**Background**

We are a start-up building a room-tidying robot. Four ceiling cables move a small carrier about a room. We need the gripper that hangs below it, hoists itself up and down, and picks clutter off the floor. The first homes are waiting, and what they teach us will change the design. We expect to build 50 a year. It should be a middle-priced product: sensible bought parts, nothing precious.

**Goals**

- Carry 1 kg in motion, in objects up to 100 mm wide.
- Open to at least 200 mm at the fingertips, to straddle soft toys.
- Travel 1.8 m below the carrier, and climb that distance loaded in under a minute.
- See the floor between the fingers, measure the height above it, and feel whether something is held.
- Work over the home's wireless network.

**Constraints**

- Mass: 500 g at most, without payload.
- Size: 260 mm high, 130 mm deep, and 300 mm wide when fully open.
- The carrier has no hoist. It offers a central anchor and a 24 V, 0.5 A outlet, so 12 W covers everything.
- Under the carrier is a V-shaped nose. Its flanks rise 37 degrees from the horizontal. Its ridge runs front to back, falls 11 degrees toward the front, and reaches 10 mm before and behind the anchor line. The gripper must centre itself there and stop climbing by itself.
- A snag or a missed stop must not break what the gripper hangs on.
- The room's emergency stop cuts the 24 V supply.
- Use is indoors and dry, on floors with dust and loose threads.
- The maker is a small 3D-printing workshop. It has no budget for moulds, and two people assemble with hand tools.
- Wearing parts must be replaceable with the same tools.

**Design reasoning**

**What the wire has to lift**

The hoist decides most of this. At the mass limit, gripper and payload weigh 1.5 × 9.81 = 14.7 N. The carrier gives 12 W and has no winch, so the winch rides in the gripper.

I could hang the gripper on a cord and run a power cable beside it, but then two lines must wind together and will twist round each other. I choose one twisted pair that does both jobs: two insulated cores, 0.6 mm across, with 0.09 mm² of hard copper alloy in each, rated 70 N. That is almost five times the load.

A standard hobby servo that turns endlessly gives 0.7 N m at stall, and I allow a third of that, 0.233 N m, in steady use. The spool has a 23 mm core and 9 mm between its flanges. Four layers bring the wire's centre to 15.7 mm radius, so the worst torque is 14.7 × 0.0157 = 0.231 N m. That is within 1% of the limit before friction in the eyelet is counted, so it isn't shown to fit, and every gram counts. At my estimate of 400 g it is 0.216 N m. The winch's heating on loaded climbs must be tested at both masses.

The core can't be much smaller. Stalled on the first layer, at 12.1 mm radius, the servo pulls 0.7 / 0.0121 = 58 N. That is below the wire's 70 N, so a slow snag stalls the servo. A sudden one adds shock, and for that I plan a lower current limit rather than a slip clutch.

The spool's axis is 14 mm right of the centre line. The wire leaves its left side within 2 mm of the centre at any layer and goes straight up through a funnel and a ceramic eyelet. From the outermost turn to the eyelet's foot it moves 3.6 mm sideways over 18 mm, an angle of 11 degrees. Four degrees would wind more neatly but costs 33 mm of height, and the closed gripper, at about 234 mm, would pass 260. I accept the steep angle. A chassis wall stands 0.6 mm round the flanges, half the pair's width, to keep slack wire on the spool and out of the gears.

**Fingers that don't push the object out**

The simplest gripper has two arms, each on one pivot. With 138 mm from pivot to tip, an object 100 mm wide tilts each pad by 21 degrees. Foam with a friction of 0.8 then holds only 0.8 cos 21° − sin 21° = 0.39 of the squeeze. A four-bar linkage keeps the pads more upright: with the tips 128 mm apart they lean 10.5 degrees and hold 0.60.

So each finger hangs on a driven arm, 85.4 mm between pivots, and on a pair of 68 mm links. I place the arm's pivot 21 mm above the links' pivots. Shut, the pads then toe in by about 2.5 degrees and the tips pinch first, which thin things need. The arms swing 35 degrees inward and 24 outward from the position drawn. Fully out, the tips are about 250 mm apart.

A servo for each finger would add 65 g and use up more than half of the winch's margin. One servo drives both: a 9-tooth pinion turns a toothed sector on the left arm, and that meshes with a sector of equal radius on the right. The arm pivots are 57 mm apart, which is exactly 38 teeth of module 1.5. The ratio is 38/9 = 4.2.

To hold 1 kg, the two squeezes must add up to 9.81 / 0.8 = 12.3 N. With the pads 65 mm apart they travel 100 mm per radian of arm, so the arms need 1.23 N m. The servo gives 1.5 / 3 × 4.22 × 0.9 = 1.9 N m steadily. With the pads 120 mm apart I estimate 1.7 N m.

At the supply's current limit the servo gives 1.11 N m, which is 164 N on a pinion tooth of 6.75 mm pitch radius. The sectors are 14.4 mm wide, so their teeth see about 164 / (14.4 × 1.5 × 0.45) = 17 MPa, against roughly 45 MPa at which PETG printed flat breaks. The notch at the root, fatigue and creep aren't in that sum, nor are the pinion's own teeth, so pinion and sectors need a life test at this load.

**A flat box between two servos**

The chassis is a box, closed behind by a 3 mm rear frame; together they are 24 mm deep. Spool, gears and arms all lie in the plane of the wire. The winch servo sits in front and the finger servo behind, so their weights roughly balance and the gripper hangs upright. The arms turn on 10 mm pins that grow from the chassis plate and are screwed to the rear frame, so the pins are held at both ends. Sleeves of 12 mm nylon tube, pushed onto the pins, take the wear, and a short piece of the same tube lines the pinion's bearing in the chassis.

In front, a wireless single-board computer and a servo board of the same 65 × 30 mm outline are stacked on standoffs. The palm is a shelf below them, with a camera and a laser rangefinder looking down just in front of the fingers. The camera is wide-angle, so that its view takes in the floor between them. A pressure film lies under the left finger's pad.

**Printing fifty a year**

Without moulds, the structure is printed in PETG. Each piece has a flat face for the bed. The links are printed flat and solid so that the beads follow the load, and the fingers lie on their pad faces so that the layers run along the blade. Most pivot holes are drilled after printing, and turn on nylon sleeves or on the screws. The main M3 threads in the prints sit in heat-set inserts, and the small screws form their own threads. The pinion is tough resin, because its small teeth and the jaws for the servo's horn need finer detail. Pads are cut from self-adhesive foam.

**Power and wires across a turning spool**

A 12.4 mm capsule slip ring on the spool's axis takes the current off. It sits on a bridge behind the spool, and a loose fork turns its rotor, so small errors of alignment don't load it. A ring magnet and two Hall switches count the turns.

Two converters make 5 V. One feeds the computer and sensors, which I expect to take about 0.7 A. The other feeds only the servos and is limited to 1.4 A, so a stall shouldn't reset the computer. Together they deliver 10.5 W, or 11.7 W drawn at 90% efficiency.

The film's two wires loop from a hole in the chassis into a channel in the left arm. The limit switch's lever crosses the docking V about 6 mm behind the wire, and the carrier's nose presses it before seating. It is read on its normally closed contact, so a broken lead also stops the climb.

**Putting it together, and changing the wire**

The nylon sleeves are pushed onto the arms' pins and into the pinion's bearing. The winch servo goes on the chassis's front, the arms go in from behind, mark to mark, and then the rear frame closes it. The spool enters through a hatch in that frame, followed by the slip ring on its bridge. Front links, palm and fingers come next. The finger servo slides in from behind with its pinion, whose teeth are chamfered at the leading end. The front boards and most leads go on last.

The wire will wear first. Two bridge screws and two flange screws give access to its knot and socket, and the rest stays assembled.

**Check against the brief**

- 1 kg, up to 100 mm wide: to be tested. At rest the torque suffices on paper, 1.9 N m against 1.7 even at 120 mm, but the friction of 0.8 is assumed and the margin shrinks with width. What the carrier's acceleration adds has still to be worked out.
- Opening of 200 mm: met, about 250 mm. The pads then lean 43 degrees, and 0.8 cos 43° − sin 43° is below zero: a hard thing that wide is pushed out, however light, and only soft ones that give way can be held.
- Travel of 1.8 m: met. 2.25 m is wound, and three turns stay on, leaving 2.0 m.
- Climb in a minute: to be tested. On the first layer I expect 63 × (1 − 0.166 / 0.7) = 48 mm/s, or 38 s.
- Mass of 500 g: to be weighed. My estimate of 400 g leaves out the brakes and covers named below, and assumes sparsely filled prints; printed solid, the gripper could pass 500 g.
- Size: met, about 236 mm high at most, as the fingers close, 258 mm wide when open, and about 115 mm deep with its leads.
- 12 W: not shown, even without brakes. The sum leaves 0.1 W and rests on my estimates of 0.7 A and 90%, so the draw must be measured. The converters draw 11.7 W at full load, and 4.5 m of 0.09 mm² core, about 0.9 Ω, loses another 0.2 W at 0.5 A. That makes 2.1 × 5 / 0.9 + 0.2 = 11.9 W. With 1.45 A for the servos it would be 12.1 W, so I limit them to 1.4 A. The limit must come down further by what the brakes named below draw.
- Snag: missed as it stands. A steady stall pulls 58 N against the wire's rated 70 N, but a sudden snag adds shock, and the knot is unproven. A current limit of its own must stall the winch at about 30 N on the bare core, which is 23 N on the full spool. Tests must show that the servo's electronics bear the 0.36 / 0.7 × 5 = 2.6 V this leaves them, that the motor's momentum doesn't break the wire at a missed stop, that the winch gives way when the carrier drags a snagged gripper, and how many climbs a wire may serve.
- Docking and self-stop: to be tested on the carrier.
- Emergency stop, dust and threads: missed, for want of the brakes and covers named below.
- Seeing, ranging, feeling and wireless: provided; to be tested in use.
- Hand-tool service: met. Wire, pads, gears and servos are screwed, plugged or stuck on. The slip ring is screwed on too, but its lead to the converter has no plug and must be soldered on again. The arms' pins and the pinion's bearing are part of the chassis, and wear there would mean a new chassis with new inserts, so the nylon sleeves take it and are pulled or pushed out when worn.
- Middle price: not costed. Parts, printing hours and assembly must be priced for 50 a year before release.

**What can still fall or nip**

Some weak spots remain. There is no brake, so when the emergency stop cuts power only gear friction resists, and a load may sink or drop. Spool and pinion each need a brake that a spring sets and power frees; the spool's must slip before the wire breaks, the pinion's when a trapped hand pulls. Nothing drives the twist about the wire, so the gripper may meet the carrier's nose crosswise. How far it turns must be tested, and if the V can't straighten it, a guide must. The linkage is open and can pinch fingers, and nothing is sealed against dust and threads. Covers must keep hands, dust and threads out of the gears and the gaps where arms and links close.

The brakes, the covers and the winch's own current limit aren't yet in the model that follows. How the brakes are set and placed, and which covers let the arms and links swing, has still to be worked out. All three hold up its release, and must fit in the 100 g and the 15 mm of depth that my estimates leave free, which is still to be shown.

design.py (build123d, millimetres) builds the pieces and their assembly, and ends with product, the parts list, where each made piece names the folder of its shop programs. Its other words: bodies: what moves as one, the first standing still; joins: how the copies of a body hold; joints: a tree, each at 0 in the pose drawn; flexible: thin and springy; loops: pins that close a linkage; couples: gears, screws, belts and cables; cables: drawn only; order: each copy with the way it comes from, and how far; show: about six seconds of the product at work; stands: false if it is held, hung or bolted down; mounted: what a wall, door or bench holds; part_of: the larger machine; in_place: wound, tied or threaded where it sits; carries: the load of its use; yearly: how many are made in a year; spec: the ratings, loads, sizes and flows of such a product; drives: what moves each axis; tools: tool points with their payload. Part 1 of 3:

FILE: design.py
"""Gripper: it climbs its own power wire and closes two linkage fingers."""

import math

from build123d import *


# Pieces are drawn as seen from the front: x to the right, y up, z toward the viewer.
# The body's origin lies midway between the outer pivots, in the plane of wire and fingers.


def turned(point, angle, about=(0, 0)):
    """A point given in a frame that stands at 'about' and is turned by 'angle'."""
    c, s = math.cos(math.radians(angle)), math.sin(math.radians(angle))
    return (about[0] + point[0] * c - point[1] * s, about[1] + point[0] * s + point[1] * c)


def polar(radius, angle, about=(0, 0)):
    return turned((radius, 0), angle, about)


def grid(across, high, about=(0, 0)):
    return [(about[0] + i * across / 2, about[1] + j * high / 2) for j in (-1, 1) for i in (-1, 1)]


def left(point):
    return (-point[0], point[1])


# Fits and holes
PLAY = 0.3  # beside each moving print, and round each print that is pushed in
PIVOT_PLAY = 0.2  # in the linkage's drilled eyes
FLOAT = 0.7  # along a shaft whose place a stack of prints sets
LEAD_IN = 0.4
CONTACT = 0.03  # how far a plug's sprung contacts are drawn into what they press on
M3_RUN, M4_RUN = 3 + PIVOT_PLAY, 4 + PIVOT_PLAY  # pivot holes
M2_CLEAR, M3_CLEAR, M3_SINK = 2.3, 3.4, 6.8
M3_INSERT, M25_INSERT, INSERT_L = 4, 3.5, 4  # seats of heat-set inserts
MELT_ROOM = 1  # under an insert in a blind seat, for the plastic that it pushes ahead and for the stud's tip
PILOT_17, PILOT_20 = 1.3, 1.6  # for thread-forming screws of 1.7 and 2

# Chassis
HALF_DEPTH = 12  # chassis and fingers are 24 deep
PLATE_T, WALL_T, EDGE = 3, 2.4, 1.2
INSIDE = HALF_DEPTH - PLATE_T
HALF_WIDE, HALF_TOP = 51.5, 29.5
TOP, KNEE, FOOT_R = 104, 49, 6.5
TOP_R, KNEE_R = 8, 12
WALL_END, SILL_HALF = 17, 10  # the arms swing between side wall and sill
STOP_FROM, STOP_SIZE, STOP_Z, OVERRUN = 13, (17, 10), 1, 3  # blocks that the arms' backs meet, so many degrees past wide open
BOSS_TOP, BOSS_D = HALF_DEPTH - INSERT_L, 8.5  # bosses behind the plate
FRAME_SCREWS = [(45.5, 38), (-43, 55)]
WIRE_HOLES = [((-37, 64), 9), ((41, 51), 11)]
SENSOR_HOLE, SENSOR_HOLE_D = (-44.5, 31), 7  # the film's plugs pass straight through
GUIDE_FOOT, GUIDE_HEAD, GUIDE_R, GUIDE_TOP = 15.5, 13.5, 5, 113
GUIDE_CREASE, GUIDE_TILT, GUIDE_SLOPE = 103, 11, 37  # the V in which the carrier docks
EYELET_D, EYELET_BORE, EYELET_MOUTH, EYELET_L, EYELET_Y = 5, 2.4, 4, 4, 99
FUNNEL_D, FUNNEL_L = 8.4, 15  # the wire's way from the spool to the eyelet

# Linkage, drawn for the right side
PIVOT = (45, 0)
LINK, LINK_W, LINK_T, LINK_LEAN = 68, 10, 3, 34
LINK_Z = HALF_DEPTH + 0.2
SLEEVE_D, SLEEVE_L = 6, 3.5  # the links turn on sleeves that their screws clamp
FINGER_LEAN = 10.5
KNUCKLE, LUG_R = (19.5, -3), 7  # from the finger's pin
GRIP, TIP, HORN = 8.5, 59.5, 45  # from the pin to the pad's face, the tip and the horn's end
BLADE_T, HORN_T, ROOT, ROOT_R, NECK = 3.2, 1.2, 7, 5, 9.5
FORK = 15  # between the finger's cheeks
FINGER_RIBS, RIB_T = (-22, -40), 2
WING, WING_TOP, WING_FULL = 4, -5, (-18, -46)  # the sensor finger's wider plate
PAD_TOP, PAD_T, SENSOR_PAD_T = -4, 1, 1.5
FILM_W, FILM_L, FILM_T, FILM_TOP, TAIL_W = 22, 44, 0.5, -14, 6
TAIL_Y, TAIL_L, TAIL_PINS, TAIL_PLUG_L = FILM_TOP + FILM_T / 2, BLADE_T + 0.5, 4, 8  # the film's tail ends in two pins behind the blade
CRANK = (28.5, 21)  # the pads shut toed in by 2.5 degrees, more than the pivots' play lets them rock, so that the tips pinch
ARM_W, ARM_T, HUB_R = 15, FORK - 2 * PLAY, 10
ARM_PAD_LEAN, SHOULDER, SHOULDER_R, ARM_NECK = 34, 47, 6, 7  # the shoulder is round from that far above the pin
ARM_PAD_W = ARM_T - 2 * LEAD_IN
ARM_PAD_LOW, ARM_PAD_WRAP, SHOULDER_TURN = 2, 60, 67  # the pad follows the shoulder through 60 of its 67 degrees
CHANNEL_W, CHANNEL_DEEP, GATE, GATE_Z, GATE_D, GATE_SLIT = 8, 9, 16, -2, 3.5, 1.2  # wire way in the arm's back
BUSH_D = 7  # the finger's screw clamps a sleeve in the arm's eye
PIN_D, SPIGOT_D = 10, 7.6  # crank pins
TUBE_D, TUBE_BORE, CRANK_SLEEVE_L = 12, PIN_D, 16  # sleeves of nylon tube, pushed onto the crank pins and into the pinion's bearing, take the wear
SHUT, WIDE_OPEN = -35.1, 24  # the cranks' range; when shut, the pads' tips are squeezed by a third
KNUCKLE_AT = polar(LINK, LINK_LEAN - 90, PIVOT)
PIN_AT = turned((-KNUCKLE[0], -KNUCKLE[1]), FINGER_LEAN, KNUCKLE_AT)
PIVOT_HEIGHT = -turned((-GRIP, -TIP), FINGER_LEAN, PIN_AT)[1]  # the fingertips stand on the floor
ARM = math.dist(CRANK, PIN_AT)
ARM_ANGLE = math.degrees(math.atan2(PIN_AT[1] - CRANK[1], PIN_AT[0] - CRANK[0]))

# Finger gears
MODULE, PRESSURE_ANGLE, SECTOR_TEETH, PINION_TEETH, BACKLASH = 1.5, 25, 38, 9, 0.25
PINION_SHIFT, PINION_ADDENDUM = 0.25, 0.85  # in modules: nine teeth without undercut, and with a land at their tips
TOOTH, TOOTH_LEAD = 360 / SECTOR_TEETH, 1  # degrees from tooth to tooth; the chamfer at the end that slides into mesh
LEFT_SECTOR, RIGHT_SECTOR = (-4.5 * TOOTH, 9.5 * TOOTH), (180 - 3 * TOOTH, 180 + 4 * TOOTH)  # first and last tooth
SECTOR_HOLE_R, SECTOR_HOLE_D, MARK_R = 17, 6, 24.5
PINION_ANGLE, PINION_FRONT, PINION_BACK, JOURNAL_D = 6 * TOOTH, 7.7, -8, TUBE_BORE - PLAY
PINION_AT = polar(MODULE * ((SECTOR_TEETH + PINION_TEETH) / 2 + PINION_SHIFT), PINION_ANGLE, left(CRANK))
GRIP_RATIO = SECTOR_TEETH / PINION_TEETH

# Standard hobby servo; the origin is on the output's axis, under the ears
SERVO_L, SERVO_W, SERVO_UP, SERVO_DOWN, SERVO_MID = 40.4, 20, 10, 26.7, -10.1
EAR_L, EAR_T, EAR_HOLE, WASHER_T = 56.5, 2.5, 4.4, 0.5
EAR_HOLES = grid(49.5, 10, (SERVO_MID, 0))
COLLAR_D, COLLAR_TOP = 13, 11.6
SPLINE_D, SPLINE_TEETH, SPLINE_TOP, SPLINE_TAP = 5.9, 25, 15.4, 4.8
HORN_TOP, HORN_ARM_T, HORN_REACH, HORN_W, HORN_HUB = 16.6, 2, 9.5, 4.5, 8.4
BOOT_L, BOOT_Z = 5, 4 - SERVO_DOWN
SERVO_WINDOW = (SERVO_L + 0.6, SERVO_W + 0.6)
WINCH_STALL, WINCH_SPEED, WINCH_AMPS = 0.7, 300, 1.2  # N m, degrees a second and stall current, at 5 V
FINGER_STALL, FINGER_SPEED, FINGER_AMPS = 1.5, 270, 1.9
SERVO_RAIL_AMPS, MESH_YIELD = 1.4, 0.9
PAYLOAD, PAD_FRICTION, PAD_LEVER = 1, 0.8, 100  # kg; foam on household things; mm of pad travel a radian of crank, with the pads 65 apart
GRIP_RATED = FINGER_STALL / 3 * GRIP_RATIO * MESH_YIELD
GRIP_TORQUE = FINGER_STALL * SERVO_RAIL_AMPS / FINGER_AMPS * GRIP_RATIO * MESH_YIELD  # at the supply's limit
SPACER_T, SPACER_FOOT, SPACER_HEAD = 7.8, (63, 26.5, 7), (59, 23, 5)
WINCH_AT = (14, 81)
WINCH_SERVO_Z = HALF_DEPTH + SPACER_T + EAR_T
WINCH_MID = (WINCH_AT[0] + SERVO_MID, WINCH_AT[1])
WINCH_EARS = [turned(p, 0, WINCH_AT) for p in EAR_HOLES]
POST_H = 12.4  # under the finger servo's ears
FINGER_SERVO_Z = -HALF_DEPTH - POST_H - EAR_T
FINGER_MID = turned((SERVO_MID, 0), 180, PINION_AT)
FINGER_EARS = [turned(p, 180, PINION_AT) for p in EAR_HOLES]
PINION_FLOOR = 9.3  # the centre screw bears here

# Winch: the spool is carried by the servo's two ball bearings alone, and goes in through a hatch in the rear frame
FLANGE_D, CORE_D, WOUND_D = 36, 23, 32.6
GUARD_D = FLANGE_D + 1.2  # the gap round the flanges is half as wide as the twisted pair
HATCH_D = GUARD_D + 0.8
DRUM_FRONT, DRUM_HALF, DRUM_FLOOR, DRUM_PILOT = BOSS_TOP - FLOAT, 4.5, 3.1, 6
KNOT_ROOM, KNOT_SLOT = (18, 8), 1.6  # the knot lies at one end of this room, the socket at the other
FLANGE_BACK, SPOOL_SCREW_Z = -7.9, -6.1
SPOOL_SCREWS, SPOOL_PEGS, PEG_D, PEG_PLAY = [polar(8.5, a) for a in (65, 245)], [polar(8.5, a) for a in (115, 295)], 3, 0.2
RING_D, RING_FLANGE_D, RING_FLANGE_T, RING_L, RING_NOSE = 12.4, 24, 2, 16, 3
RING_SCREWS = [polar(9, a) for a in (50, 170, 290)]
ROTOR_D, ROTOR_FLATS, ROTOR_L = 5, 3.4, 10
FORK_BACK, FORK_SLOT, FORK_WIDE, FORK_ENDS = -14, ROTOR_FLATS + 1, 8.4, (-5, 3)  # turns the slip ring's rotor, and lets it float 0.5 each way
ENCODER_OUTSIDE, ENCODER_BORE, ENCODER_T = 32, 24, 2.5  # ring magnet on the flange
ENCODER_ANGLE, READER_SIZE, READER_T, READER_Z, READER_HOLES = 110, (7, 18), 1, -14.4, [(0, -6.5), (0, 6.5)]
READER_AT = polar((ENCODER_OUTSIDE + ENCODER_BORE) / 4, ENCODER_ANGLE)
HOLDER_BACK, HOLDER_T, HOLDER_FOOT_D, HOLDER_POST_Z = -20, 4, 12.5, -14
HOLDER_SCREWS = [polar(26, a) for a in (180, -30)]
HOLDER_SLOT = 0.6  # one foot's socket is so much longer than wide, along the line of the posts
HOLDER_POSTS = [turned(p, 0, WINCH_AT) for p in HOLDER_SCREWS]
PH_SOCKET, PH_MOUTH, PH_HEAD = (4.5, 5.9, 6), (3.4, 4.8, 4.5), 2.3  # JST PH, 2 ways
SPOOL_SOCKET_AT = ((KNOT_ROOM[0] - PH_SOCKET[0]) / 2, 0)

# Limit switch under the chassis's top. Its lever crosses the V beside the eyelet
SWITCH_AT, SWITCH_SIZE, SWITCH_T, SWITCH_BELOW = (-14.6, 97.7), (12.8, 6.5), 5.8, 1.5
SWITCH_HOLES = [(-3.25, 0), (3.25, 0)]
SWITCH_SCREWS = [turned(p, 0, SWITCH_AT) for p in SWITCH_HOLES]
SWITCH_Z, SWITCH_PILOT = 0.2 - INSIDE, 6
LEVER_HINGE, LEVER_L, LEVER_W, LEVER_LIFT, LEVER_TRAVEL = (-5.4, 5.3), 26, 3.2, 14, 12
LEVER_AT = turned(LEVER_HINGE, 0, SWITCH_AT)
GUIDE_BACK = SWITCH_Z + (SWITCH_T + LEVER_W) / 2 + 0.4

# Palm
PALM_LOW, LEDGE_T, LEDGE_HALF = -FOOT_R, 3, 37.5
LEDGE_TOP = PALM_LOW + LEDGE_T
CHEEK_FRONT, CHEEK_T = 33, 5
CHEEK = [(35, PALM_LOW), (43.5, PALM_LOW), (51, -1.5), (51, 14), (38.7, 6.3)]
SHELF_FRONT, SHELF_HALF, SHELF_ROOT = 57.5, 13, 24
TENON_X, TENON_W = 20, 8
CAMERA_Y, LENS_Z, CAMERA_T, POST_D = 1.9, 42.5, 1, 4.8
CAMERA_HOLES = grid(21, 12.5, (0, 6.25))  # Raspberry Pi camera, from its lens
RANGER_Y, RANGER_Z, RANGER_T = -1.5, 22.5, 1
RANGER_HOLES = [(-3.8, -6.35), (-3.8, 6.35)]

# Board stack: Raspberry Pi Zero outline, holes and 40-pin header
BOARD_AT, BOARD_L, BOARD_W, BOARD_R = (0, 34.5), 65, 30, 3
BOARD_HOLES, BOARD_HOLE_D = grid(58, 23), 2.75
STACK_HOLES = [turned(p, 0, BOARD_AT) for p in BOARD_HOLES]
PITCH, PIN_SIDE, PIN_HOLE, BAR_T = 2.54, 0.64, 1, 2.5
HEADER_AT = (0, -11.5)
LOWER_STANDOFF, UPPER_STANDOFF, COMPUTER_T, BOARD_T = 10, 11, 1.4, 1.6
COMPUTER_Z = HALF_DEPTH + LOWER_STANDOFF
BOARD_Z = COMPUTER_Z + COMPUTER_T + UPPER_STANDOFF
SERVO_HEADERS = [(2.6 - 3.6 * k, 11) for k in range(4)]
SENSOR_HEADER = (-17.3, 8.5)  # four inputs, each with signal, 3.3 V and ground
FILM_PLUG_AT, SWITCH_PLUG_AT = turned((1.5 * PITCH, PITCH / 2), 0, SENSOR_HEADER), turned((PITCH / 2, 0), 0, SENSOR_HEADER)
MOTOR_SOCKETS = [(20.8, 11.8), (10.9, 11.8)]
SIDE_SOCKET = (-29.3, -3)
SUPPLY_SOCKET = (BOARD_L / 2 - PH_SOCKET[2], SIDE_SOCKET[1])  # on the servo supply's pads under the board
CAPACITOR_AT, BUTTON_AT = (22.5, -4), (29.5, -4.5)
RESISTOR_AT, RESISTOR_L = (-4.2, 45.5, 47), 6
PLUG_L = 14
INLINE_AT, INLINE_Z, INLINE_LEAN, INLINE_L = (32.5, 5), 38, 6, 20

# Boards on the rear frame
MODULE_POST, MODULE_T = 3, 1.6
MODULE_Z = -HALF_DEPTH - MODULE_POST
CONVERTER_AT, CONVERTER_HOLES = (11, 31), [(-8, -6.7), (8, 6.7)]
JUMPER_Y = 32.5  # the 24 V jumper joins the converters' input pads here, clear of their screws
IMU_AT, IMU_HOLES = (0, 7), grid(20.3, 17.8)

# Flat cable: middle (x, y, z), direction of its cross line, and width along that line
RIBBON_T = 0.3
RIBBON = [(-29.5, 34.5, 24, 90, 11.5), (-33, 34.5, 24, 90, 11.5), (-38, 34.7, 24.3, 94, 13.5), (-45, 35.3, 27.5, 100, 16),
          (-49.5, 37.5, 36, 102, 16.4), (-47, 41, 45, 104, 16.4), (-39, 45.5, 49, 108, 16.2), (-24, 53, 50.5, 117, 16),
          (-10, 59.5, 49.5, 128, 16.4), (2, 63, 44, 137, 17.4), (10, 63, 34, 140, 17.8), (12.5, 58, 23, 143, 17.6),
          (10, 47, 18, 156, 16.8), (5.5, 32, 17.5, 172, 16), (1.5, 18, 18, 180, 16), (0.3, 9, 21.5, 180, 16),
          (0, 5, 27, 180, 16), (0, 4.4, 32, 180, 16), (0, 4.4, 36, 180, 16)]
TETHER_PLUG_AT = (-200, 0, 3)

UP = (Align.CENTER, Align.CENTER, Align.MIN)
DOWN = (Align.CENTER, Align.CENTER, Align.MAX)


# Shapes that several pieces share


def level(z):
    return Plane.XY.offset(z)


def from_front(points, z):
    return [Pos(*p, z) for p in points]


def from_back(points, z):
    return [Pos(*p, z) * Rot(180, 0, 0) for p in points]


def from_above(points, y):
    """Places (x, z) on a face that looks up."""
    return [Pos(x, y, z) * Rot(-90, 0, 0) for x, z in points]


def bore(d, depth, lead=LEAD_IN):
    """The room of a hole with a lead-in, from z = 0 down."""
    with BuildPart() as room:
        with BuildSketch(Plane.XZ):
            Polygon((0, 0), (0, -depth), (d / 2, -depth), (d / 2, -lead), (d / 2 + lead, 0), align=None)
        revolve(axis=Axis.Z)
    return room.part


def gear_outline(module, teeth, first=0, shift=0.0, addendum=1.0):
    """A spur gear with a tooth at the angle 'first'."""
    pitch = module * teeth / 2
    base, tip, root = pitch * math.cos(math.radians(PRESSURE_ANGLE)), pitch + (shift + addendum) * module, pitch + (shift - 1.25) * module
    start = max(base, root + 0.45 * module)

    def involute(r):
        angle = math.acos(min(base / r, 1))
        return math.degrees(math.tan(angle) - angle)

    def flank(r, side):
        return side * (90 / teeth + math.degrees((shift * module * math.tan(math.radians(PRESSURE_ANGLE)) - BACKLASH / 4) / pitch) + involute(pitch) - involute(r))

    with BuildSketch() as outline:
        with BuildLine():
            for k in range(teeth):
                at = first + 360 * k / teeth
                for side in (-1, 1):
                    Spline(*[polar(r, at + flank(r, side)) for r in (start + (tip - start) * (i / 4) ** 1.3 for i in range(5))])
                ThreePointArc(polar(tip, at + flank(tip, -1)), polar(tip, at), polar(tip, at + flank(tip, 1)))
                ThreePointArc(polar(start, at + flank(start, 1)), polar(root, at + 180 / teeth), polar(start, at + 360 / teeth + flank(start, -1)))
        make_face()
    return outline.sketch


def gear_blank(tip, start, end):
    """What a gear's teeth are cut to, between two heights; at 'end' they are chamfered."""
    with BuildPart() as blank:
        with BuildSketch(Plane.XZ):
            Polygon((0, start), (tip + TOOTH_LEAD, start), (tip + TOOTH_LEAD, end - math.copysign(2 * TOOTH_LEAD, end - start)), (tip - TOOTH_LEAD, end), (0, end), align=None)
        revolve(axis=Axis.Z)
    return blank.part


def spline_outline():
    """The 25-tooth spline of a standard servo."""
    with BuildSketch() as outline:
        Polygon(*[polar(SPLINE_D / 2 - 0.3 * (k % 2), 180 * k / SPLINE_TEETH) for k in range(2 * SPLINE_TEETH)], align=None)
    return outline.sketch


def horn_outline(play=0.0, reach=HORN_REACH):
    with BuildSketch() as outline:
        Circle(HORN_HUB / 2 + play)
        for angle in (45, 135):
            SlotOverall(2 * (reach + play), HORN_W + 2 * play, rotation=angle)
    return outline.sketch


def body_outline():
    with BuildSketch() as outline:
        side = [(HALF_WIDE, -FOOT_R), (HALF_WIDE, KNEE), (HALF_TOP, TOP)]
        Polygon(*side, *[left(p) for p in reversed(side)], align=None)
        for y, radius in ((-FOOT_R, FOOT_R), (KNEE, KNEE_R), (TOP, TOP_R)):
            fillet(outline.vertices().filter_by_position(Axis.Y, y - 0.01, y + 0.01), radius)
    return outline.sketch


def header_pins(rows, count):
    return [((k - (count - 1) / 2) * PITCH, (r - (rows - 1) / 2) * PITCH) for r in range(rows) for k in range(count)]


# Printed pieces


def guide():
    """The diamond on top of the chassis, before its V is cut."""
    with BuildPart() as boss:
        for y, half in ((TOP - WALL_T, GUIDE_FOOT), (GUIDE_TOP, GUIDE_HEAD)):
            with BuildSketch(Plane.XZ.offset(-y)) as diamond:
                RegularPolygon(half, 4)
                fillet(diamond.vertices(), GUIDE_R)
        loft(ruled=True)
        with Locations((0, TOP, GUIDE_BACK)):
            Box(4 * GUIDE_FOOT, 4 * GUIDE_FOOT, HALF_DEPTH - GUIDE_BACK, align=UP, mode=Mode.INTERSECT)
    return boss.part


def make_chassis():
    with BuildPart() as chassis:
        with BuildSketch(level(-INSIDE)):
            add(body_outline())
        extrude(amount=INSIDE + HALF_DEPTH)
        chamfer(chassis.edges().group_by(Axis.Z)[-1], EDGE)
        with BuildSketch(level(-INSIDE)):  # the gear room, open at both lower corners
            add(body_outline())
            offset(amount=-WALL_T)
            with Locations((SILL_HALF + HALF_WIDE / 2, WALL_END), (-SILL_HALF - HALF_WIDE / 2, WALL_END)):
                Rectangle(HALF_WIDE, 2 * WALL_END, align=(Align.CENTER, Align.MAX))
            with Locations(*FRAME_SCREWS):
                Circle(BOSS_D / 2 + 0.5, mode=Mode.SUBTRACT)
            with Locations((0, TOP)):
                Rectangle(FUNNEL_D + 2 * WALL_T, 2 * (TOP - WINCH_AT[1]), mode=Mode.SUBTRACT)
            with Locations(*HOLDER_POSTS):
                Circle(HOLDER_FOOT_D / 2, mode=Mode.SUBTRACT)
            with Locations((0, HOLDER_POSTS[1][1])):
                Rectangle(HALF_WIDE, TOP, align=(Align.MIN, Align.MIN), mode=Mode.SUBTRACT)
            with Locations(WINCH_AT):  # the spool's own room, which keeps slack wire on it and out of the gears
                Circle(GUARD_D / 2 + WALL_T, mode=Mode.SUBTRACT)
                Circle(GUARD_D / 2)
        extrude(amount=2 * INSIDE, mode=Mode.SUBTRACT)
        with BuildSketch(level(STOP_Z)):  # the arms' stops
            with Locations(Pos(*CRANK) * Rot(0, 0, ARM_ANGLE + WIDE_OPEN + OVERRUN) * Pos(STOP_FROM, ARM_W / 2)):
                Rectangle(*STOP_SIZE, align=(Align.MIN, Align.MIN))
            mirror(about=Plane.YZ)
            add(body_outline(), mode=Mode.INTERSECT)
        extrude(amount=INSIDE - STOP_Z)

        add(guide())
        with BuildSketch(Plane.XY.moved(Pos(0, GUIDE_CREASE) * Rot(GUIDE_TILT, 0, 0))):
            Polygon((0, 0), polar(2 * GUIDE_FOOT, GUIDE_SLOPE), polar(2 * GUIDE_FOOT, 180 - GUIDE_SLOPE), align=None)
        extrude(amount=2 * HALF_DEPTH, both=True, mode=Mode.SUBTRACT)
        with Locations(*from_above([(0, 0)], GUIDE_TOP)):  # the eyelet's seat and the wire's way
            Cylinder((EYELET_D + PLAY) / 2, GUIDE_TOP - EYELET_Y, align=DOWN, mode=Mode.SUBTRACT)
        with Locations(*from_above([(0, 0)], EYELET_Y)):
            Cone(FUNNEL_D / 2, EYELET_MOUTH / 2, FUNNEL_L, align=DOWN, mode=Mode.SUBTRACT)

        with BuildSketch(level(SWITCH_Z + SWITCH_T)):  # the limit switch's seat, and the room for its case and lever
            with Locations((SWITCH_AT[0], SWITCH_AT[1] - SWITCH_BELOW - 1)):
                RectangleRounded(SWITCH_SIZE[0], SWITCH_SIZE[1] + 1, 0.8, align=(Align.CENTER, Align.MIN))
        extrude(amount=INSIDE - SWITCH_Z - SWITCH_T)
        with Locations((*SWITCH_AT, SWITCH_Z + SWITCH_T)):
            Box(SWITCH_SIZE[0] + 2 * PLAY, 3 * SWITCH_SIZE[1], INSIDE, align=DOWN, mode=Mode.SUBTRACT)
            with Locations(*SWITCH_HOLES):
                Cylinder(PILOT_17 / 2, SWITCH_PILOT, align=UP, mode=Mode.SUBTRACT)
        with Locations((*LEVER_AT, GUIDE_BACK)):
            Box(LEVER_L + 1, GUIDE_TOP - LEVER_AT[1], INSIDE, align=(Align.MIN, Align.MIN, Align.MAX), mode=Mode.SUBTRACT)

        # bosses for inserts, the arms' thrust faces and the pinion's bearing
        for places, radius, top in (([*WINCH_EARS, *STACK_HOLES, PIVOT, left(PIVOT)], BOSS_D / 2, BOSS_TOP), ([CRANK, left(CRANK)], HUB_R - 2, ARM_T / 2 + PLAY),
                                    ([PINION_AT], TUBE_D / 2 + 2, PINION_FRONT + FLOAT)):
            with BuildSketch(level(top)):
                with Locations(*places):
                    Circle(radius)
            extrude(amount=INSIDE - top)
        with BuildSketch(Plane.XZ, mode=Mode.PRIVATE) as pin:  # crank pins; their spigots locate the rear frame
            end = PLAY - HALF_DEPTH
            Polygon((0, end), (SPIGOT_D / 2 - LEAD_IN, end), (SPIGOT_D / 2, end + LEAD_IN), (SPIGOT_D / 2, -INSIDE), (PIN_D / 2, -INSIDE), (PIN_D / 2, BOSS_TOP), (0, BOSS_TOP), align=None)
        with Locations(CRANK, left(CRANK)):
            add(revolve(pin.sketch, Axis.Z, mode=Mode.PRIVATE))
        with Locations(*from_front(HOLDER_POSTS, HOLDER_POST_Z)):  # these pass the rear frame and locate the slip ring's holder
            Cylinder(BOSS_D / 2, -INSIDE - HOLDER_POST_Z, align=UP)
        chamfer(chassis.edges().group_by(Axis.Z)[0], LEAD_IN)

        with Locations(*from_front([WINCH_AT], HALF_DEPTH)):  # the servo's collar is centred here
            add(bore(COLLAR_D + PIVOT_PLAY, HALF_DEPTH - BOSS_TOP), mode=Mode.SUBTRACT)
        with BuildSketch(level(HALF_DEPTH)):
            with Locations((TENON_X, LEDGE_TOP + 0.2), (-TENON_X, LEDGE_TOP + 0.2)):  # notches for the palm
                Rectangle(TENON_W + 0.4, LEDGE_T + 1, align=(Align.CENTER, Align.MAX))
        extrude(amount=BOSS_TOP - HALF_DEPTH, mode=Mode.SUBTRACT)
        for place, d in (*WIRE_HOLES, (SENSOR_HOLE, SENSOR_HOLE_D)):
            with Locations(*from_front([place], HALF_DEPTH)):
                add(bore(d, PLATE_T, 0.8), mode=Mode.SUBTRACT)
        with Locations(*from_back([PINION_AT], PINION_FRONT + FLOAT)):
            add(bore(TUBE_D, HALF_DEPTH), mode=Mode.SUBTRACT)
        with Locations(*from_back([*WINCH_EARS, PIVOT, left(PIVOT)], BOSS_TOP)):
            add(bore(M3_INSERT, HALF_DEPTH - BOSS_TOP, 0.3), mode=Mode.SUBTRACT)
        with Locations(*from_front(STACK_HOLES, HALF_DEPTH)):  # the lower two end blind in the crank pins
            add(bore(M25_INSERT, INSERT_L + MELT_ROOM, 0.3), mode=Mode.SUBTRACT)
        with Locations(*from_back(FRAME_SCREWS, -INSIDE), *from_back([CRANK, left(CRANK)], PLAY - HALF_DEPTH), *from_back(HOLDER_POSTS, HOLDER_POST_Z)):
            add(bore(M3_INSERT, 2 * INSERT_L + 1, 0.3), mode=Mode.SUBTRACT)
    return chassis.part


def module_holes():
    """Where the two converters and the inertial board are screwed to the rear frame."""
    return [(at[0] + x, at[1] - y) for at, holes in ((CONVERTER_AT, CONVERTER_HOLES), (left(CONVERTER_AT), CONVERTER_HOLES), (IMU_AT, IMU_HOLES)) for x, y in holes]


def make_rear_frame():
    with BuildPart() as frame:
        with BuildSketch(level(-HALF_DEPTH)):
            add(body_outline())
        extrude(amount=PLATE_T)
        chamfer(frame.edges().group_by(Axis.Z)[0], EDGE)

        with BuildSketch(level(-HALF_DEPTH)):  # posts for the finger servo
            with Locations(FINGER_MID):
                RectangleRounded(EAR_L + 1, SERVO_W - 2, 2)
                Rectangle(*SERVO_WINDOW, mode=Mode.SUBTRACT)
        extrude(amount=-POST_H)
        with BuildSketch(level(-HALF_DEPTH)):
            with Locations(*module_holes()):
                Circle(POST_D / 2)
        extrude(amount=-MODULE_POST)

        for place, d in WIRE_HOLES:
            with Locations(*from_back([place], -HALF_DEPTH)):
                add(bore(d, PLATE_T, 0.8), mode=Mode.SUBTRACT)
        for places, d in (([WINCH_AT], HATCH_D), ([PINION_AT], 2 * HORN_REACH + 1), (FRAME_SCREWS, M3_CLEAR), (SWITCH_SCREWS, 4)):  # spool and pinion go in from behind
            with Locations(*from_back(places, -HALF_DEPTH)):
                Cylinder(d / 2, PLATE_T, align=DOWN, mode=Mode.SUBTRACT)
        for places, d in (([CRANK, left(CRANK)], SPIGOT_D + PLAY), (HOLDER_POSTS, BOSS_D + 2 * PLAY)):
            with Locations(*from_front(places, -INSIDE)):
                add(bore(d, PLATE_T, 0.3), mode=Mode.SUBTRACT)
        with Locations(*from_front([PIVOT, left(PIVOT)], -INSIDE)):  # countersunk for ISO 10642 M3
            add(bore(M3_RUN, PLATE_T, (M3_SINK - M3_RUN) / 2), mode=Mode.SUBTRACT)
        with Locations(*from_back(FINGER_EARS, -HALF_DEPTH - POST_H)):
            add(bore(M3_INSERT, 2 * INSERT_L, 0.3), mode=Mode.SUBTRACT)
        with Locations(*from_back(module_holes(), MODULE_Z)):
            Cylinder(PILOT_20 / 2, -INSIDE - MODULE_Z, align=DOWN, mode=Mode.SUBTRACT)
    return frame.part


def cheek_outline():
    with BuildSketch() as outline:
        Polygon(*CHEEK, align=None)
        for corner, radius in ((CHEEK[2], 7), (CHEEK[4], 3)):
            fillet(outline.vertices().sort_by_distance(corner)[0], radius)
    return outline.sketch


def camera_posts():
    return [(x, LENS_Z + y) for x, y in CAMERA_HOLES]


def ranger_posts():
    return [(x, RANGER_Z + y) for x, y in RANGER_HOLES]


def make_palm():
    link_room = HALF_DEPTH + SLEEVE_L
    with BuildPart() as palm:
        with BuildSketch(level(CHEEK_FRONT)):
            add(cheek_outline())
        extrude(amount=-CHEEK_T)
        chamfer([e for e in palm.edges().group_by(Axis.Z)[-1] if e.bounding_box().max.Y > LEDGE_TOP - 2], 0.8)
        with BuildSketch(level(link_room)):  # block that carries the screw to the link
            add(cheek_outline())
            with Locations(PIVOT):
                Rectangle(12, -2 * PALM_LOW, align=(Align.CENTER, Align.MAX), mode=Mode.INTERSECT)
                Circle(LINK_W / 2 - 0.6)
        extrude(amount=CHEEK_FRONT - CHEEK_T - link_room)
        with BuildSketch(Plane.XZ.offset(-LEDGE_TOP)):
            Polygon((0, HALF_DEPTH), (LEDGE_HALF, HALF_DEPTH), (LEDGE_HALF, link_room), (CHEEK[1][0] - 2, link_room), (CHEEK[1][0] - 2, CHEEK_FRONT),
                    (SHELF_ROOT, CHEEK_FRONT), (SHELF_HALF, SHELF_FRONT), (0, SHELF_FRONT), align=None)
            with Locations((TENON_X, HALF_DEPTH)):
                RectangleRounded(TENON_W, 2 * PLATE_T, 1)
        extrude(amount=LEDGE_T)
        with Locations(*from_front([PIVOT], CHEEK_FRONT)):
            add(bore(M3_CLEAR, CHEEK_FRONT, 0.3), mode=Mode.SUBTRACT)
        mirror(about=Plane.YZ)

        for places, y in ((camera_posts(), CAMERA_Y), (ranger_posts(), RANGER_Y)):
            with Locations(*from_above(places, y)):
                Cylinder(POST_D / 2, y - LEDGE_TOP, align=DOWN)
                Cylinder(PILOT_20 / 2, y - PALM_LOW, align=DOWN, mode=Mode.SUBTRACT)
        with Locations(Pos(0, PALM_LOW, LENS_Z) * Rot(90, 0, 0)):  # flared windows for lens and rangefinder
            add(bore(10, LEDGE_T, 2), mode=Mode.SUBTRACT)
        with Locations(Pos(0, PALM_LOW, RANGER_Z) * Rot(90, 0, 0)):
            add(bore(7, LEDGE_T, 1), mode=Mode.SUBTRACT)
    return palm.part


def make_servo_spacer():
    with BuildPart() as spacer:
        for z, size in ((0, SPACER_FOOT), (2, SPACER_FOOT), (SPACER_T, SPACER_HEAD)):
            with BuildSketch(level(z)):
                RectangleRounded(*size)
        loft(ruled=True)
        with BuildSketch():
            RectangleRounded(*SERVO_WINDOW, 1)
            with Locations(*[(x - SERVO_MID, y) for x, y in EAR_HOLES]):
                Circle(M3_CLEAR / 2)
        extrude(amount=SPACER_T, mode=Mode.SUBTRACT)
    return spacer.part


def make_link():
    with BuildPart() as link:
        with BuildSketch():
            SlotCenterPoint((0, -LINK / 2), (0, 0), LINK_W)
        extrude(amount=LINK_T)
        chamfer(link.edges().group_by(Axis.Z)[0] + link.edges().group_by(Axis.Z)[-1], 0.5)
        Hole((SLEEVE_D + PIVOT_PLAY) / 2)
        with Locations((0, -LINK)):
            Hole(M3_RUN / 2)
    return link.part


def sector(teeth, mark):
    """The teeth from the first to the last, with their hub. The arms are meshed with their marks facing each other."""
    first, last = teeth[0] - TOOTH / 2, teeth[1] + TOOTH / 2
    with BuildPart() as gear:
        with BuildSketch(level(-ARM_T / 2)):
            add(gear_outline(MODULE, SECTOR_TEETH, teeth[0]))
            Polygon((0, 0), *[polar(MODULE * SECTOR_TEETH, first + (last - first) * k / 4) for k in range(5)], align=None, mode=Mode.INTERSECT)
            Circle(HUB_R)
            with Locations(*[polar(SECTOR_HOLE_R, a) for a in range(round(first) + 22, round(last) - 18, 32)]):
                Circle(SECTOR_HOLE_D / 2, mode=Mode.SUBTRACT)
        extrude(amount=ARM_T)
        add(gear_blank(MODULE * (SECTOR_TEETH / 2 + 1), ARM_T / 2, -ARM_T / 2), mode=Mode.INTERSECT)
        with Locations((*polar(MARK_R, mark), -ARM_T / 2)):
            Cylinder(1, 0.6, align=UP, mode=Mode.SUBTRACT)
    return gear.part


def arm(side, teeth):
    """A crank with its gear sector; side is 1 for the right arm and -1 for the left."""

    def sided(point):
        return (side * point[0], point[1])

    def along(distance, aside=0):
        return sided(turned((distance, aside), ARM_ANGLE))

    def on_pad(point):
        return sided(turned(point, ARM_PAD_LEAN, polar(ARM, ARM_ANGLE)))

    shoulder = (-ARM_W / 2, SHOULDER + SHOULDER_R * math.tan(math.radians(SHOULDER_TURN / 2)))
    neck = polar(SHOULDER_R + ARM_NECK, 90 - SHOULDER_TURN, shoulder)
    with BuildPart() as crank:
        with BuildSketch(level(-ARM_T / 2)) as blade:
            Polygon(*[on_pad((-ARM_W / 2, 0)), along(ARM), on_pad(neck), on_pad(shoulder)][::side], align=None)
            fillet(blade.vertices().sort_by_distance(on_pad(shoulder))[0], SHOULDER_R)
            SlotCenterPoint(along(ARM / 2), (0, 0), ARM_W)
        extrude(amount=ARM_T)
        chamfer(crank.edges().group_by(Axis.Z)[0] + crank.edges().group_by(Axis.Z)[-1], LEAD_IN)
        add(sector(teeth, 90 + 90 * side))
        with Locations((0, 0, -ARM_T / 2)):  # thrust collar
            Cylinder(HUB_R - 2, INSIDE - PLAY - ARM_T / 2, align=DOWN)
        with BuildSketch(level(-ARM_T / 2)):  # wire way
            SlotCenterPoint(along(ARM / 2), along(GATE), CHANNEL_W)
        extrude(amount=CHANNEL_DEEP, mode=Mode.SUBTRACT)
        for distance in (GATE, ARM - GATE):  # at each end the wires slip sideways through a slit, one by one, into an eye
            with Locations(Plane((*along(distance, ARM_W / 2), GATE_Z), x_dir=(0, 0, -1), z_dir=(*along(0, 1), 0))):
                add(bore(GATE_D, ARM_W / 2), mode=Mode.SUBTRACT)
                Box(ARM_T, GATE_SLIT, ARM_W / 2, align=(Align.MIN, Align.CENTER, Align.MAX), mode=Mode.SUBTRACT)
        with Locations((0, 0, ARM_T / 2)):
            add(bore(TUBE_D + PLAY, ARM_T + PLATE_T), mode=Mode.SUBTRACT)
        with Locations((*along(ARM), ARM_T / 2)):
            add(bore(BUSH_D + PIVOT_PLAY, ARM_T), mode=Mode.SUBTRACT)
    return crank.part


def make_left_arm():
    return arm(-1, LEFT_SECTOR)


def make_right_arm():
    return arm(1, RIGHT_SECTOR)


def finger_outline():
    under, over = KNUCKLE[1] - LUG_R, KNUCKLE[1] + LUG_R
    with BuildSketch() as outline:
        Polygon((-GRIP, -TIP), (BLADE_T - GRIP, -TIP), (ROOT, under), (KNUCKLE[0], under), (KNUCKLE[0], over), (NECK, over), (HORN_T - GRIP, HORN), (-GRIP, HORN), align=None)
        for corner, radius in (((ROOT, under), ROOT_R), ((NECK, over), 2)):
            fillet(outline.vertices().sort_by_distance(corner)[0], radius)
        with Locations(KNUCKLE):
            Circle(LUG_R)
    return outline.sketch


def wing_outline(low, high):
    """The sensor finger's plate, seen on its face, between two heights."""
    side = [(HALF_DEPTH, -TIP), (HALF_DEPTH + WING, WING_FULL[1]), (HALF_DEPTH + WING, WING_FULL[0]), (HALF_DEPTH, WING_TOP), (HALF_DEPTH, 0)]
    with BuildSketch() as outline:
        Polygon(*side, *[left(p) for p in reversed(side)], align=None)
        fillet(outline.vertices().filter_by_position(Axis.Y, WING_FULL[1] - 1, WING_FULL[0] + 1), 12)
        with Locations((0, (low + high) / 2)):
            Rectangle(4 * HALF_DEPTH, high - low, mode=Mode.INTERSECT)
    return outline.sketch


def finger(with_sensor):
    """The origin is the finger's pin; the pad's face looks toward -x."""
    with BuildPart() as jaw:
        with BuildSketch():
            add(finger_outline())
        extrude(amount=HALF_DEPTH, both=True)
        if with_sensor:
            with BuildSketch(Plane.ZY.offset(GRIP)):
                add(wing_outline(-TIP, WING_TOP))
            extrude(amount=-BLADE_T)
            with Locations((-GRIP, FILM_TOP + 0.5)):  # slot for the film's tail
                Box(2 * BLADE_T, 2, TAIL_W + 1, mode=Mode.SUBTRACT)
        with BuildSketch():  # the fork, and the hollow back with its ribs
            Polygon((BLADE_T - GRIP, -TIP + 8), (3 * KNUCKLE[0], -TIP + 8), (3 * KNUCKLE[0], HORN), (-GRIP, HORN), (-GRIP, -GRIP), (BLADE_T - GRIP, -GRIP), align=None)
            with Locations(*[(0, y) for y in FINGER_RIBS]):
                Rectangle(2 * GRIP, RIB_T, mode=Mode.SUBTRACT)
        extrude(amount=FORK / 2, both=True, mode=Mode.SUBTRACT)
        Hole(M4_RUN / 2)
        with Locations(KNUCKLE):
            Hole(M3_RUN / 2)
    return jaw.part


def make_plain_finger():
    return finger(False)


def make_sensor_finger():
    return finger(True)


def make_pinion():
    horn_face = FINGER_SERVO_Z + HORN_TOP
    with BuildPart() as pinion:
        with BuildSketch(level(PINION_BACK)):
            add(gear_outline(MODULE, PINION_TEETH, PINION_ANGLE + 180, PINION_SHIFT, PINION_ADDENDUM))
        extrude(amount=PINION_FRONT - PINION_BACK)
        add(gear_blank(MODULE * (PINION_TEETH / 2 + PINION_SHIFT + PINION_ADDENDUM), PINION_BACK, PINION_FRONT), mode=Mode.INTERSECT)
        with Locations((0, 0, PINION_FRONT)):
            Cylinder(JOURNAL_D / 2, HALF_DEPTH - PLAY - PINION_FRONT, align=UP)
        chamfer(pinion.edges().group_by(Axis.Z)[-1], LEAD_IN)
        with Locations((0, 0, PINION_BACK)):  # the hub, whose four jaws take the torque from the servo's cross horn
            Cylinder(HORN_REACH, PINION_BACK - horn_face + HORN_ARM_T, align=DOWN)
        with BuildSketch(level(horn_face)):
            add(horn_outline(PIVOT_PLAY / 2, 2 * HORN_REACH))
        extrude(amount=-HORN_ARM_T, mode=Mode.SUBTRACT)
        with Locations((0, 0, HALF_DEPTH)):
            CounterBoreHole(M3_CLEAR / 2, 3.1, HALF_DEPTH - PINION_FLOOR)
    return pinion.part


def make_spool_drum():
    with BuildPart() as drum:
        with BuildSketch(Plane.XZ):
            Polygon((0, DRUM_FRONT), (0, -DRUM_HALF), (CORE_D / 2, -DRUM_HALF), (CORE_D / 2, DRUM_HALF),
                    (FLANGE_D / 2 - LEAD_IN, DRUM_HALF), (FLANGE_D / 2, DRUM_HALF + LEAD_IN), (FLANGE_D / 2, DRUM_FRONT), align=None)
        revolve(axis=Axis.Z)
        with BuildSketch(level(DRUM_FRONT)):
            add(horn_outline(PIVOT_PLAY / 2))
        extrude(amount=WINCH_SERVO_Z - HORN_TOP - DRUM_FRONT, mode=Mode.SUBTRACT)
        Hole(M3_CLEAR / 2)
        with BuildSketch(level(-DRUM_HALF)):  # the knotted wire is laid in from behind, through a flared slot
            RectangleRounded(*KNOT_ROOM, 0.8)
            with Locations((-CORE_D / 2, 0)):
                Rectangle(CORE_D / 2, KNOT_SLOT)
                RegularPolygon(KNOT_SLOT, 4)
        extrude(amount=DRUM_FLOOR + DRUM_HALF, mode=Mode.SUBTRACT)
        with Locations(*from_back(SPOOL_SCREWS, -DRUM_HALF)):
            Cylinder(PILOT_20 / 2, DRUM_PILOT, align=DOWN, mode=Mode.SUBTRACT)
        with Locations(*from_back(SPOOL_PEGS, -DRUM_HALF)):
            Cylinder(PEG_D / 2, 2.6, align=UP)
        chamfer(drum.edges().group_by(Axis.Z)[0], LEAD_IN)
    return drum.part


def make_spool_flange():
    with BuildPart() as flange:
        with BuildSketch(Plane.XZ):  # the step centres the ring magnet
            step = (ENCODER_BORE - PIVOT_PLAY) / 2
            Polygon((0, -DRUM_HALF), (0, FLANGE_BACK - 0.8), (step, FLANGE_BACK - 0.8), (step, FLANGE_BACK), (FLANGE_D / 2, FLANGE_BACK),
                    (FLANGE_D / 2, -DRUM_HALF - LEAD_IN), (FLANGE_D / 2 - LEAD_IN, -DRUM_HALF), align=None)
        revolve(axis=Axis.Z)
        with BuildSketch(level(FLANGE_BACK)):  # the fork for the slip ring's rotor
            with Locations((sum(FORK_ENDS) / 2, 0)):
                RectangleRounded(FORK_ENDS[1] - FORK_ENDS[0], FORK_WIDE, 0.8)
        extrude(amount=FORK_BACK - FLANGE_BACK)
        with BuildSketch(level(-DRUM_HALF)):  # its slot opens into the window for the plug, so that the lead is laid in with its plug on
            with Locations((-(ROTOR_D + 1) / 2, 0)):
                Rectangle(ROTOR_D + 2, FORK_SLOT, align=(Align.MIN, Align.CENTER))
            with Locations(SPOOL_SOCKET_AT):
                RectangleRounded(PH_SOCKET[0] + 1.6, PH_SOCKET[1] + 1.6, 0.8)
        extrude(amount=FORK_BACK, mode=Mode.SUBTRACT)
        chamfer([e for e in flange.edges().group_by(Axis.Z)[0].filter_by(Axis.X) if abs(e.center().Y) < FORK_SLOT / 2 + 0.1], 0.8)
        with Locations(*SPOOL_PEGS):
            Hole((PEG_D + PEG_PLAY) / 2)
        with Locations(*from_back(SPOOL_SCREWS, FORK_BACK)):
            CounterBoreHole(M2_CLEAR / 2, 2.25, SPOOL_SCREW_Z - FORK_BACK)
    return flange.part


def reader_holes():
    return [turned(p, ENCODER_ANGLE, READER_AT) for p in READER_HOLES]


def make_slip_ring_holder():
    """An open bridge over the hatch: rotor, fork and plug stay in view under it."""
    with BuildPart() as holder:
        with BuildSketch(level(HOLDER_BACK)):
            Circle(RING_FLANGE_D / 2)
            for x, y in HOLDER_SCREWS:
                SlotCenterPoint((x / 2, y / 2), (x, y), HOLDER_FOOT_D)
        extrude(amount=HOLDER_T)
        with BuildSketch(level(HOLDER_BACK)):  # the encoder board's seat
            with Locations(READER_AT):
                RectangleRounded(READER_SIZE[0] + 1, READER_SIZE[1] + 1, 1.5, rotation=ENCODER_ANGLE)
        extrude(amount=READER_Z - HOLDER_BACK)
        with Locations(*from_front(HOLDER_SCREWS, -HALF_DEPTH)):  # the feet fit over the chassis's posts, and clamp the rear frame
            Cylinder(HOLDER_FOOT_D / 2, -HALF_DEPTH - HOLDER_BACK - HOLDER_T, align=DOWN)
            Hole(M3_CLEAR / 2)
        with BuildSketch(level(-HALF_DEPTH)):  # the round socket locates it, the slotted one only keeps it from turning
            near, far = HOLDER_SCREWS
            with Locations(near):
                Circle((BOSS_D + PLAY) / 2)
            with Locations(far):
                SlotCenterToCenter(HOLDER_SLOT, BOSS_D + PLAY, rotation=math.degrees(math.atan2(far[1] - near[1], far[0] - near[0])))
        extrude(amount=HOLDER_POST_Z + HALF_DEPTH - PLAY, mode=Mode.SUBTRACT)
        chamfer([edge for sole in holder.faces().group_by(Axis.Z)[-1] for edge in sole.inner_wires()[0].edges()], LEAD_IN)
        with Locations(*from_back([(0, 0)], HOLDER_BACK)):
            add(bore(RING_D + PLAY, HOLDER_T, 0.3), mode=Mode.SUBTRACT)
        with Locations(*RING_SCREWS, *reader_holes()):
            Hole(PILOT_20 / 2)
    return holder.part


# Pads, cut from self-adhesive foam


def foam_strip(width, low, high):
    with BuildPart() as strip:
        with BuildSketch():
            with Locations((0, (low + high) / 2)):
                RectangleRounded(width, high - low, 0.8)
        extrude(amount=PAD_T)
    return strip.part


def make_finger_pad():
    return foam_strip(2 * HALF_DEPTH, 0.5 - TIP, PAD_TOP)


def make_edge_strip():
    return foam_strip(HALF_DEPTH - FORK / 2, PAD_TOP + 0.5, HORN - 0.5)


def make_arm_pad():
    """As it is stuck on: flat along the arm, then round its shoulder."""
    centre = (SHOULDER, -SHOULDER_R)
    with BuildPart() as pad:
        with BuildSketch(Plane.YZ):
            with BuildLine():
                for radius in (SHOULDER_R, SHOULDER_R + PAD_T):
                    Line((ARM_PAD_LOW, radius - SHOULDER_R), polar(radius, 90, centre))
                    CenterArc(centre, radius, 90, -ARM_PAD_WRAP)
                Line((ARM_PAD_LOW, 0), (ARM_PAD_LOW, PAD_T))
                Line(*[polar(radius, 90 - ARM_PAD_WRAP, centre) for radius in (SHOULDER_R, SHOULDER_R + PAD_T)])
            make_face()
        extrude(amount=ARM_PAD_W / 2, both=True)
        corners = pad.edges().filter_by(lambda e: abs(e.length - PAD_T) < 0.01)
        fillet(corners, 0.8)
    return pad.part


def make_sensor_pad():
    with BuildPart() as pad:
        with BuildSketch():
            add(wing_outline(0.5 - TIP, PAD_TOP))
        extrude(amount=SENSOR_PAD_T)
    return pad.part


# The servo board, a bought unit, and the plugs


def board_pin_holes():
    holes = [turned(p, 0, HEADER_AT) for p in header_pins(2, 20)] + [turned(p, 0, SENSOR_HEADER) for p in header_pins(3, 4)]
    return holes + [turned(p, 90, at) for at in SERVO_HEADERS for p in header_pins(1, 3)]


def make_servo_board():
    with BuildPart() as board:
        with BuildSketch():
            RectangleRounded(BOARD_L, BOARD_W, BOARD_R)
            with Locations(*BOARD_HOLES):
                Circle(BOARD_HOLE_D / 2, mode=Mode.SUBTRACT)
            with Locations(*board_pin_holes()):
                Circle(PIN_HOLE / 2, mode=Mode.SUBTRACT)
        extrude(amount=BOARD_T)
    return board.part


def make_board_capacitor():
    with BuildPart() as can:
        Box(6.6, 6.6, 1, align=UP)
        chamfer(can.edges().filter_by(Axis.Z).group_by(Axis.Y)[-1], 1.2)
        Cylinder(3.15, 5.4, align=UP)
        fillet(can.edges().group_by(Axis.Z)[-1], 0.4)
    return can.part


def make_board_button():
    with BuildPart() as button:
        Box(3.5, 6.5, 1.7, align=UP)
        with Locations((2.25, 0, 0.85)):
            Box(1, 2.6, 1)
    return button.part


def make_film_resistor():
    with BuildPart() as resistor:
        Cylinder(0.9, RESISTOR_L)
        with Locations((0, 0, RESISTOR_L / 2 - 0.9), (0, 0, 0.9 - RESISTOR_L / 2)):
            Cylinder(1.15, 1.8)
        fillet(resistor.edges().group_by(Axis.Z)[0] + resistor.edges().group_by(Axis.Z)[-1], 0.6)
    return resistor.part


def make_pin_header(rows, count, tail=3):
    with BuildPart() as header:
        Box(count * PITCH, rows * PITCH, BAR_T, align=UP)
        with Locations(*from_front(header_pins(rows, count), -tail)):
            Box(PIN_SIDE, PIN_SIDE, tail + BAR_T + 6, align=UP)
    return header.part


def make_stacking_socket():
    with BuildPart() as socket:
        Box(20 * PITCH, 5, UPPER_STANDOFF - BAR_T, align=UP)
        with Locations(*from_front(header_pins(2, 20), UPPER_STANDOFF - BAR_T)):
            Box(0.9, 0.9, 6.5, align=DOWN, mode=Mode.SUBTRACT)
        with Locations(*header_pins(2, 20)):
            Box(0.6, 0.25, 3, align=DOWN)
    return socket.part

def make_header_plug(count, length=PLUG_L):
    with BuildPart() as plug:
        Box(count * PITCH + 0.2, PITCH - 0.14, length, align=UP)
        chamfer(plug.edges().filter_by(Axis.Z).group_by(Axis.Y)[0], 0.4)
        with Locations(*header_pins(1, count)):
            Box(PIN_SIDE - CONTACT, PIN_SIDE - CONTACT, min(6.5, length - 3.5), align=UP, mode=Mode.SUBTRACT)
        with Locations(*from_front(header_pins(1, count), length)):
            Box(1.7, 1.7, 3, align=DOWN, mode=Mode.SUBTRACT)
    return plug.part


def make_ph_socket():
    """The mouth looks toward +z; the slit in its wall takes the plug's key."""
    with BuildPart() as socket:
        Box(*PH_SOCKET, align=UP)
        with Locations((0, 0, PH_SOCKET[2])):
            Box(*PH_MOUTH, align=DOWN, mode=Mode.SUBTRACT)
            with Locations((-PH_SOCKET[0] / 2, 0)):
                Box(2, 1.4, PH_MOUTH[2], align=DOWN, mode=Mode.SUBTRACT)
    return socket.part


def make_ph_plug():
    with BuildPart() as plug:
        with Locations((0, 0, PH_SOCKET[2])):
            Box(PH_MOUTH[0], PH_MOUTH[1] + CONTACT, PH_MOUTH[2], align=DOWN)
            Box(*PH_SOCKET[:2], PH_HEAD, align=UP)
            with Locations((-PH_MOUTH[0] / 2, 0)):
                Box(1, 1, PH_MOUTH[2], align=DOWN)
    return plug.part


def make_sh_socket(ways):
    """JST SH, side entry; the mouth looks toward +x."""
    with BuildPart() as socket:
        with Locations((0.45, 0)):
            Box(4.25, ways + 2, 2.9, align=UP)
        with Locations((1.1, 0, 0.5)):
            Box(3, ways + 0.6, 1.9, align=UP, mode=Mode.SUBTRACT)
    return socket.part


def make_sh_plug(ways):
    with BuildPart() as plug:
        with Locations((1.1, 0, 0.5)):
            Box(3, ways + 0.6 + CONTACT, 1.9, align=UP)
        with Locations((3.6, 0, 0.2)):
            Box(2, ways + 2, 2.6, align=UP)
    return plug.part


def make_inline_connector():
    with BuildPart() as pair:
        for y, wide, deep in ((INLINE_L / 2, 10.5, 7), (-INLINE_L / 4, 10, 7), (-INLINE_L / 2, 6, 3)):  # the sleeve closes at the bottom
            with BuildSketch(Plane.XZ.offset(-y)):
                RectangleRounded(wide, deep, 1.2)
        loft(ruled=True)
        with Locations(*from_above(grid(3, 3), INLINE_L / 2)):
            Cylinder(0.9, INLINE_L / 2 + 2, align=DOWN, mode=Mode.SUBTRACT)
    return pair.part


def make_tether_plug():
    with BuildPart() as plug:
        Box(14, 8, 2 * TETHER_PLUG_AT[2])
        fillet(plug.edges().filter_by(Axis.X), 0.8)
        with Locations((-2, 0, TETHER_PLUG_AT[2])):
            Box(8, 3, 1.2, align=UP)
        with Locations((-7, 0)):
            Box(10, 6, 4, mode=Mode.SUBTRACT)
    return plug.part


# Bought units


def make_servo_case():
    with BuildPart() as case:
        with Locations((SERVO_MID, 0, SERVO_UP)):
            Box(SERVO_L, SERVO_W, SERVO_UP + SERVO_DOWN, align=DOWN)
        fillet(case.edges().filter_by(Axis.Z), 1.2)
        chamfer(case.edges().group_by(Axis.Z)[0], 0.4)
        for z in (-3, -18):  # seams between lid, middle and floor
            with BuildSketch(level(z)):
                with Locations((SERVO_MID, 0)):
                    Rectangle(SERVO_L + 1, SERVO_W + 1)
                    RectangleRounded(SERVO_L - 0.5, SERVO_W - 0.5, 1, mode=Mode.SUBTRACT)
            extrude(amount=0.3, mode=Mode.SUBTRACT)
        with BuildSketch():
            with Locations((SERVO_MID, 0)):
                RectangleRounded(EAR_L, SERVO_W - 1, 2)
            with Locations(*EAR_HOLES):
                Circle(EAR_HOLE / 2, mode=Mode.SUBTRACT)
        extrude(amount=EAR_T)
        with Locations((0, 0, SERVO_UP)):
            Cylinder(COLLAR_D / 2, COLLAR_TOP - SERVO_UP, align=UP)
        with Locations((0, 0, COLLAR_TOP)):
            Hole(SPLINE_D / 2 + 0.2, 2)
        with Locations(*from_back(grid(35.6, 15.2, (SERVO_MID, 0)), -SERVO_DOWN)):  # the four case screws, sunk
            Cylinder(1.9, 1.8, align=DOWN, mode=Mode.SUBTRACT)
        with Locations(*from_back([(SERVO_MID, 0)], -SERVO_DOWN)):  # gate mark
            Cylinder(1.3, 0.4, align=DOWN, mode=Mode.SUBTRACT)
        with Locations((SERVO_MID + SERVO_L / 2 + BOOT_L / 2, 0, BOOT_Z)):  # the lead's boot
            Box(BOOT_L, 6.5, 4)
        fillet(case.edges().filter_by(Axis.X).filter_by_position(Axis.X, SERVO_MID + SERVO_L / 2 + 1, SERVO_MID + SERVO_L / 2 + BOOT_L).filter_by_position(Axis.Z, BOOT_Z - 3, BOOT_Z + 3), 1.5)
    return case.part


def make_servo_case_screws():
    with BuildPart() as heads:
        with Locations(*from_back(grid(35.6, 15.2, (SERVO_MID, 0)), 1.8 - SERVO_DOWN)):
            Cylinder(1.6, 1.5, align=UP)
            with Locations((0, 0, 1.5)):
                for angle in (45, 135):
                    Box(2.2, 0.5, 0.8, rotation=(0, 0, angle), align=DOWN, mode=Mode.SUBTRACT)
    return heads.part


def make_servo_output():
    with BuildPart() as output:
        with Locations((0, 0, COLLAR_TOP)):
            Cylinder(SPLINE_D / 2, 2, align=DOWN)
        with BuildSketch(level(COLLAR_TOP)):
            add(spline_outline())
        extrude(amount=SPLINE_TOP - COLLAR_TOP)
        with Locations((0, 0, SPLINE_TOP)):
            Hole(1.5, SPLINE_TAP)
    return output.part


def make_servo_horn():
    with BuildPart() as horn:
        with BuildSketch(level(HORN_TOP)):
            add(horn_outline())
        extrude(amount=-HORN_ARM_T)
        with Locations((0, 0, HORN_TOP)):
            Cylinder(HORN_HUB / 2, HORN_TOP - COLLAR_TOP - 0.5, align=DOWN)
        with BuildSketch(level(COLLAR_TOP)):
            add(spline_outline())
        extrude(amount=SPLINE_TOP - COLLAR_TOP, mode=Mode.SUBTRACT)
        Hole(3.2 / 2)
    return horn.part


def make_slip_ring_stator():
    """The flange's face is z = 0, the rotor points to +z."""
    with BuildPart() as stator:
        Cylinder(RING_FLANGE_D / 2, RING_FLANGE_T, align=DOWN)
        with Locations((0, 0, RING_NOSE)):
            Cylinder(RING_D / 2, RING_L + RING_NOSE, align=DOWN)
        chamfer(stator.edges().group_by(Axis.Z)[0], 0.8)
        with Locations((0, 0, RING_NOSE)):
            Hole(ROTOR_D / 2 + 0.1, 8)
        with Locations(*RING_SCREWS):
            Hole(1.15)
    return stator.part


def make_slip_ring_rotor():
    with BuildPart() as rotor:
        with Locations((0, 0, ROTOR_L)):
            Cylinder(ROTOR_D / 2, ROTOR_L + 4.9, align=DOWN)
        chamfer(rotor.edges().group_by(Axis.Z)[-1], LEAD_IN)
        with Locations(*[(0, side * (ROTOR_FLATS + ROTOR_D) / 2, RING_NOSE + 1) for side in (-1, 1)]):
            Box(2 * ROTOR_D, ROTOR_D, ROTOR_L, align=UP, mode=Mode.SUBTRACT)
    return rotor.part


def make_encoder_body():
    """Two Hall switches, half a pole apart, that look at the ring magnet."""
    return sensor_board(*READER_SIZE, READER_T, READER_HOLES, [(0, y, 2.9, 1.6, 1.1) for y in (-0.9, 0.9)])


def make_encoder_rotor():
    return ring(ENCODER_OUTSIDE, ENCODER_BORE, ENCODER_T, DOWN)
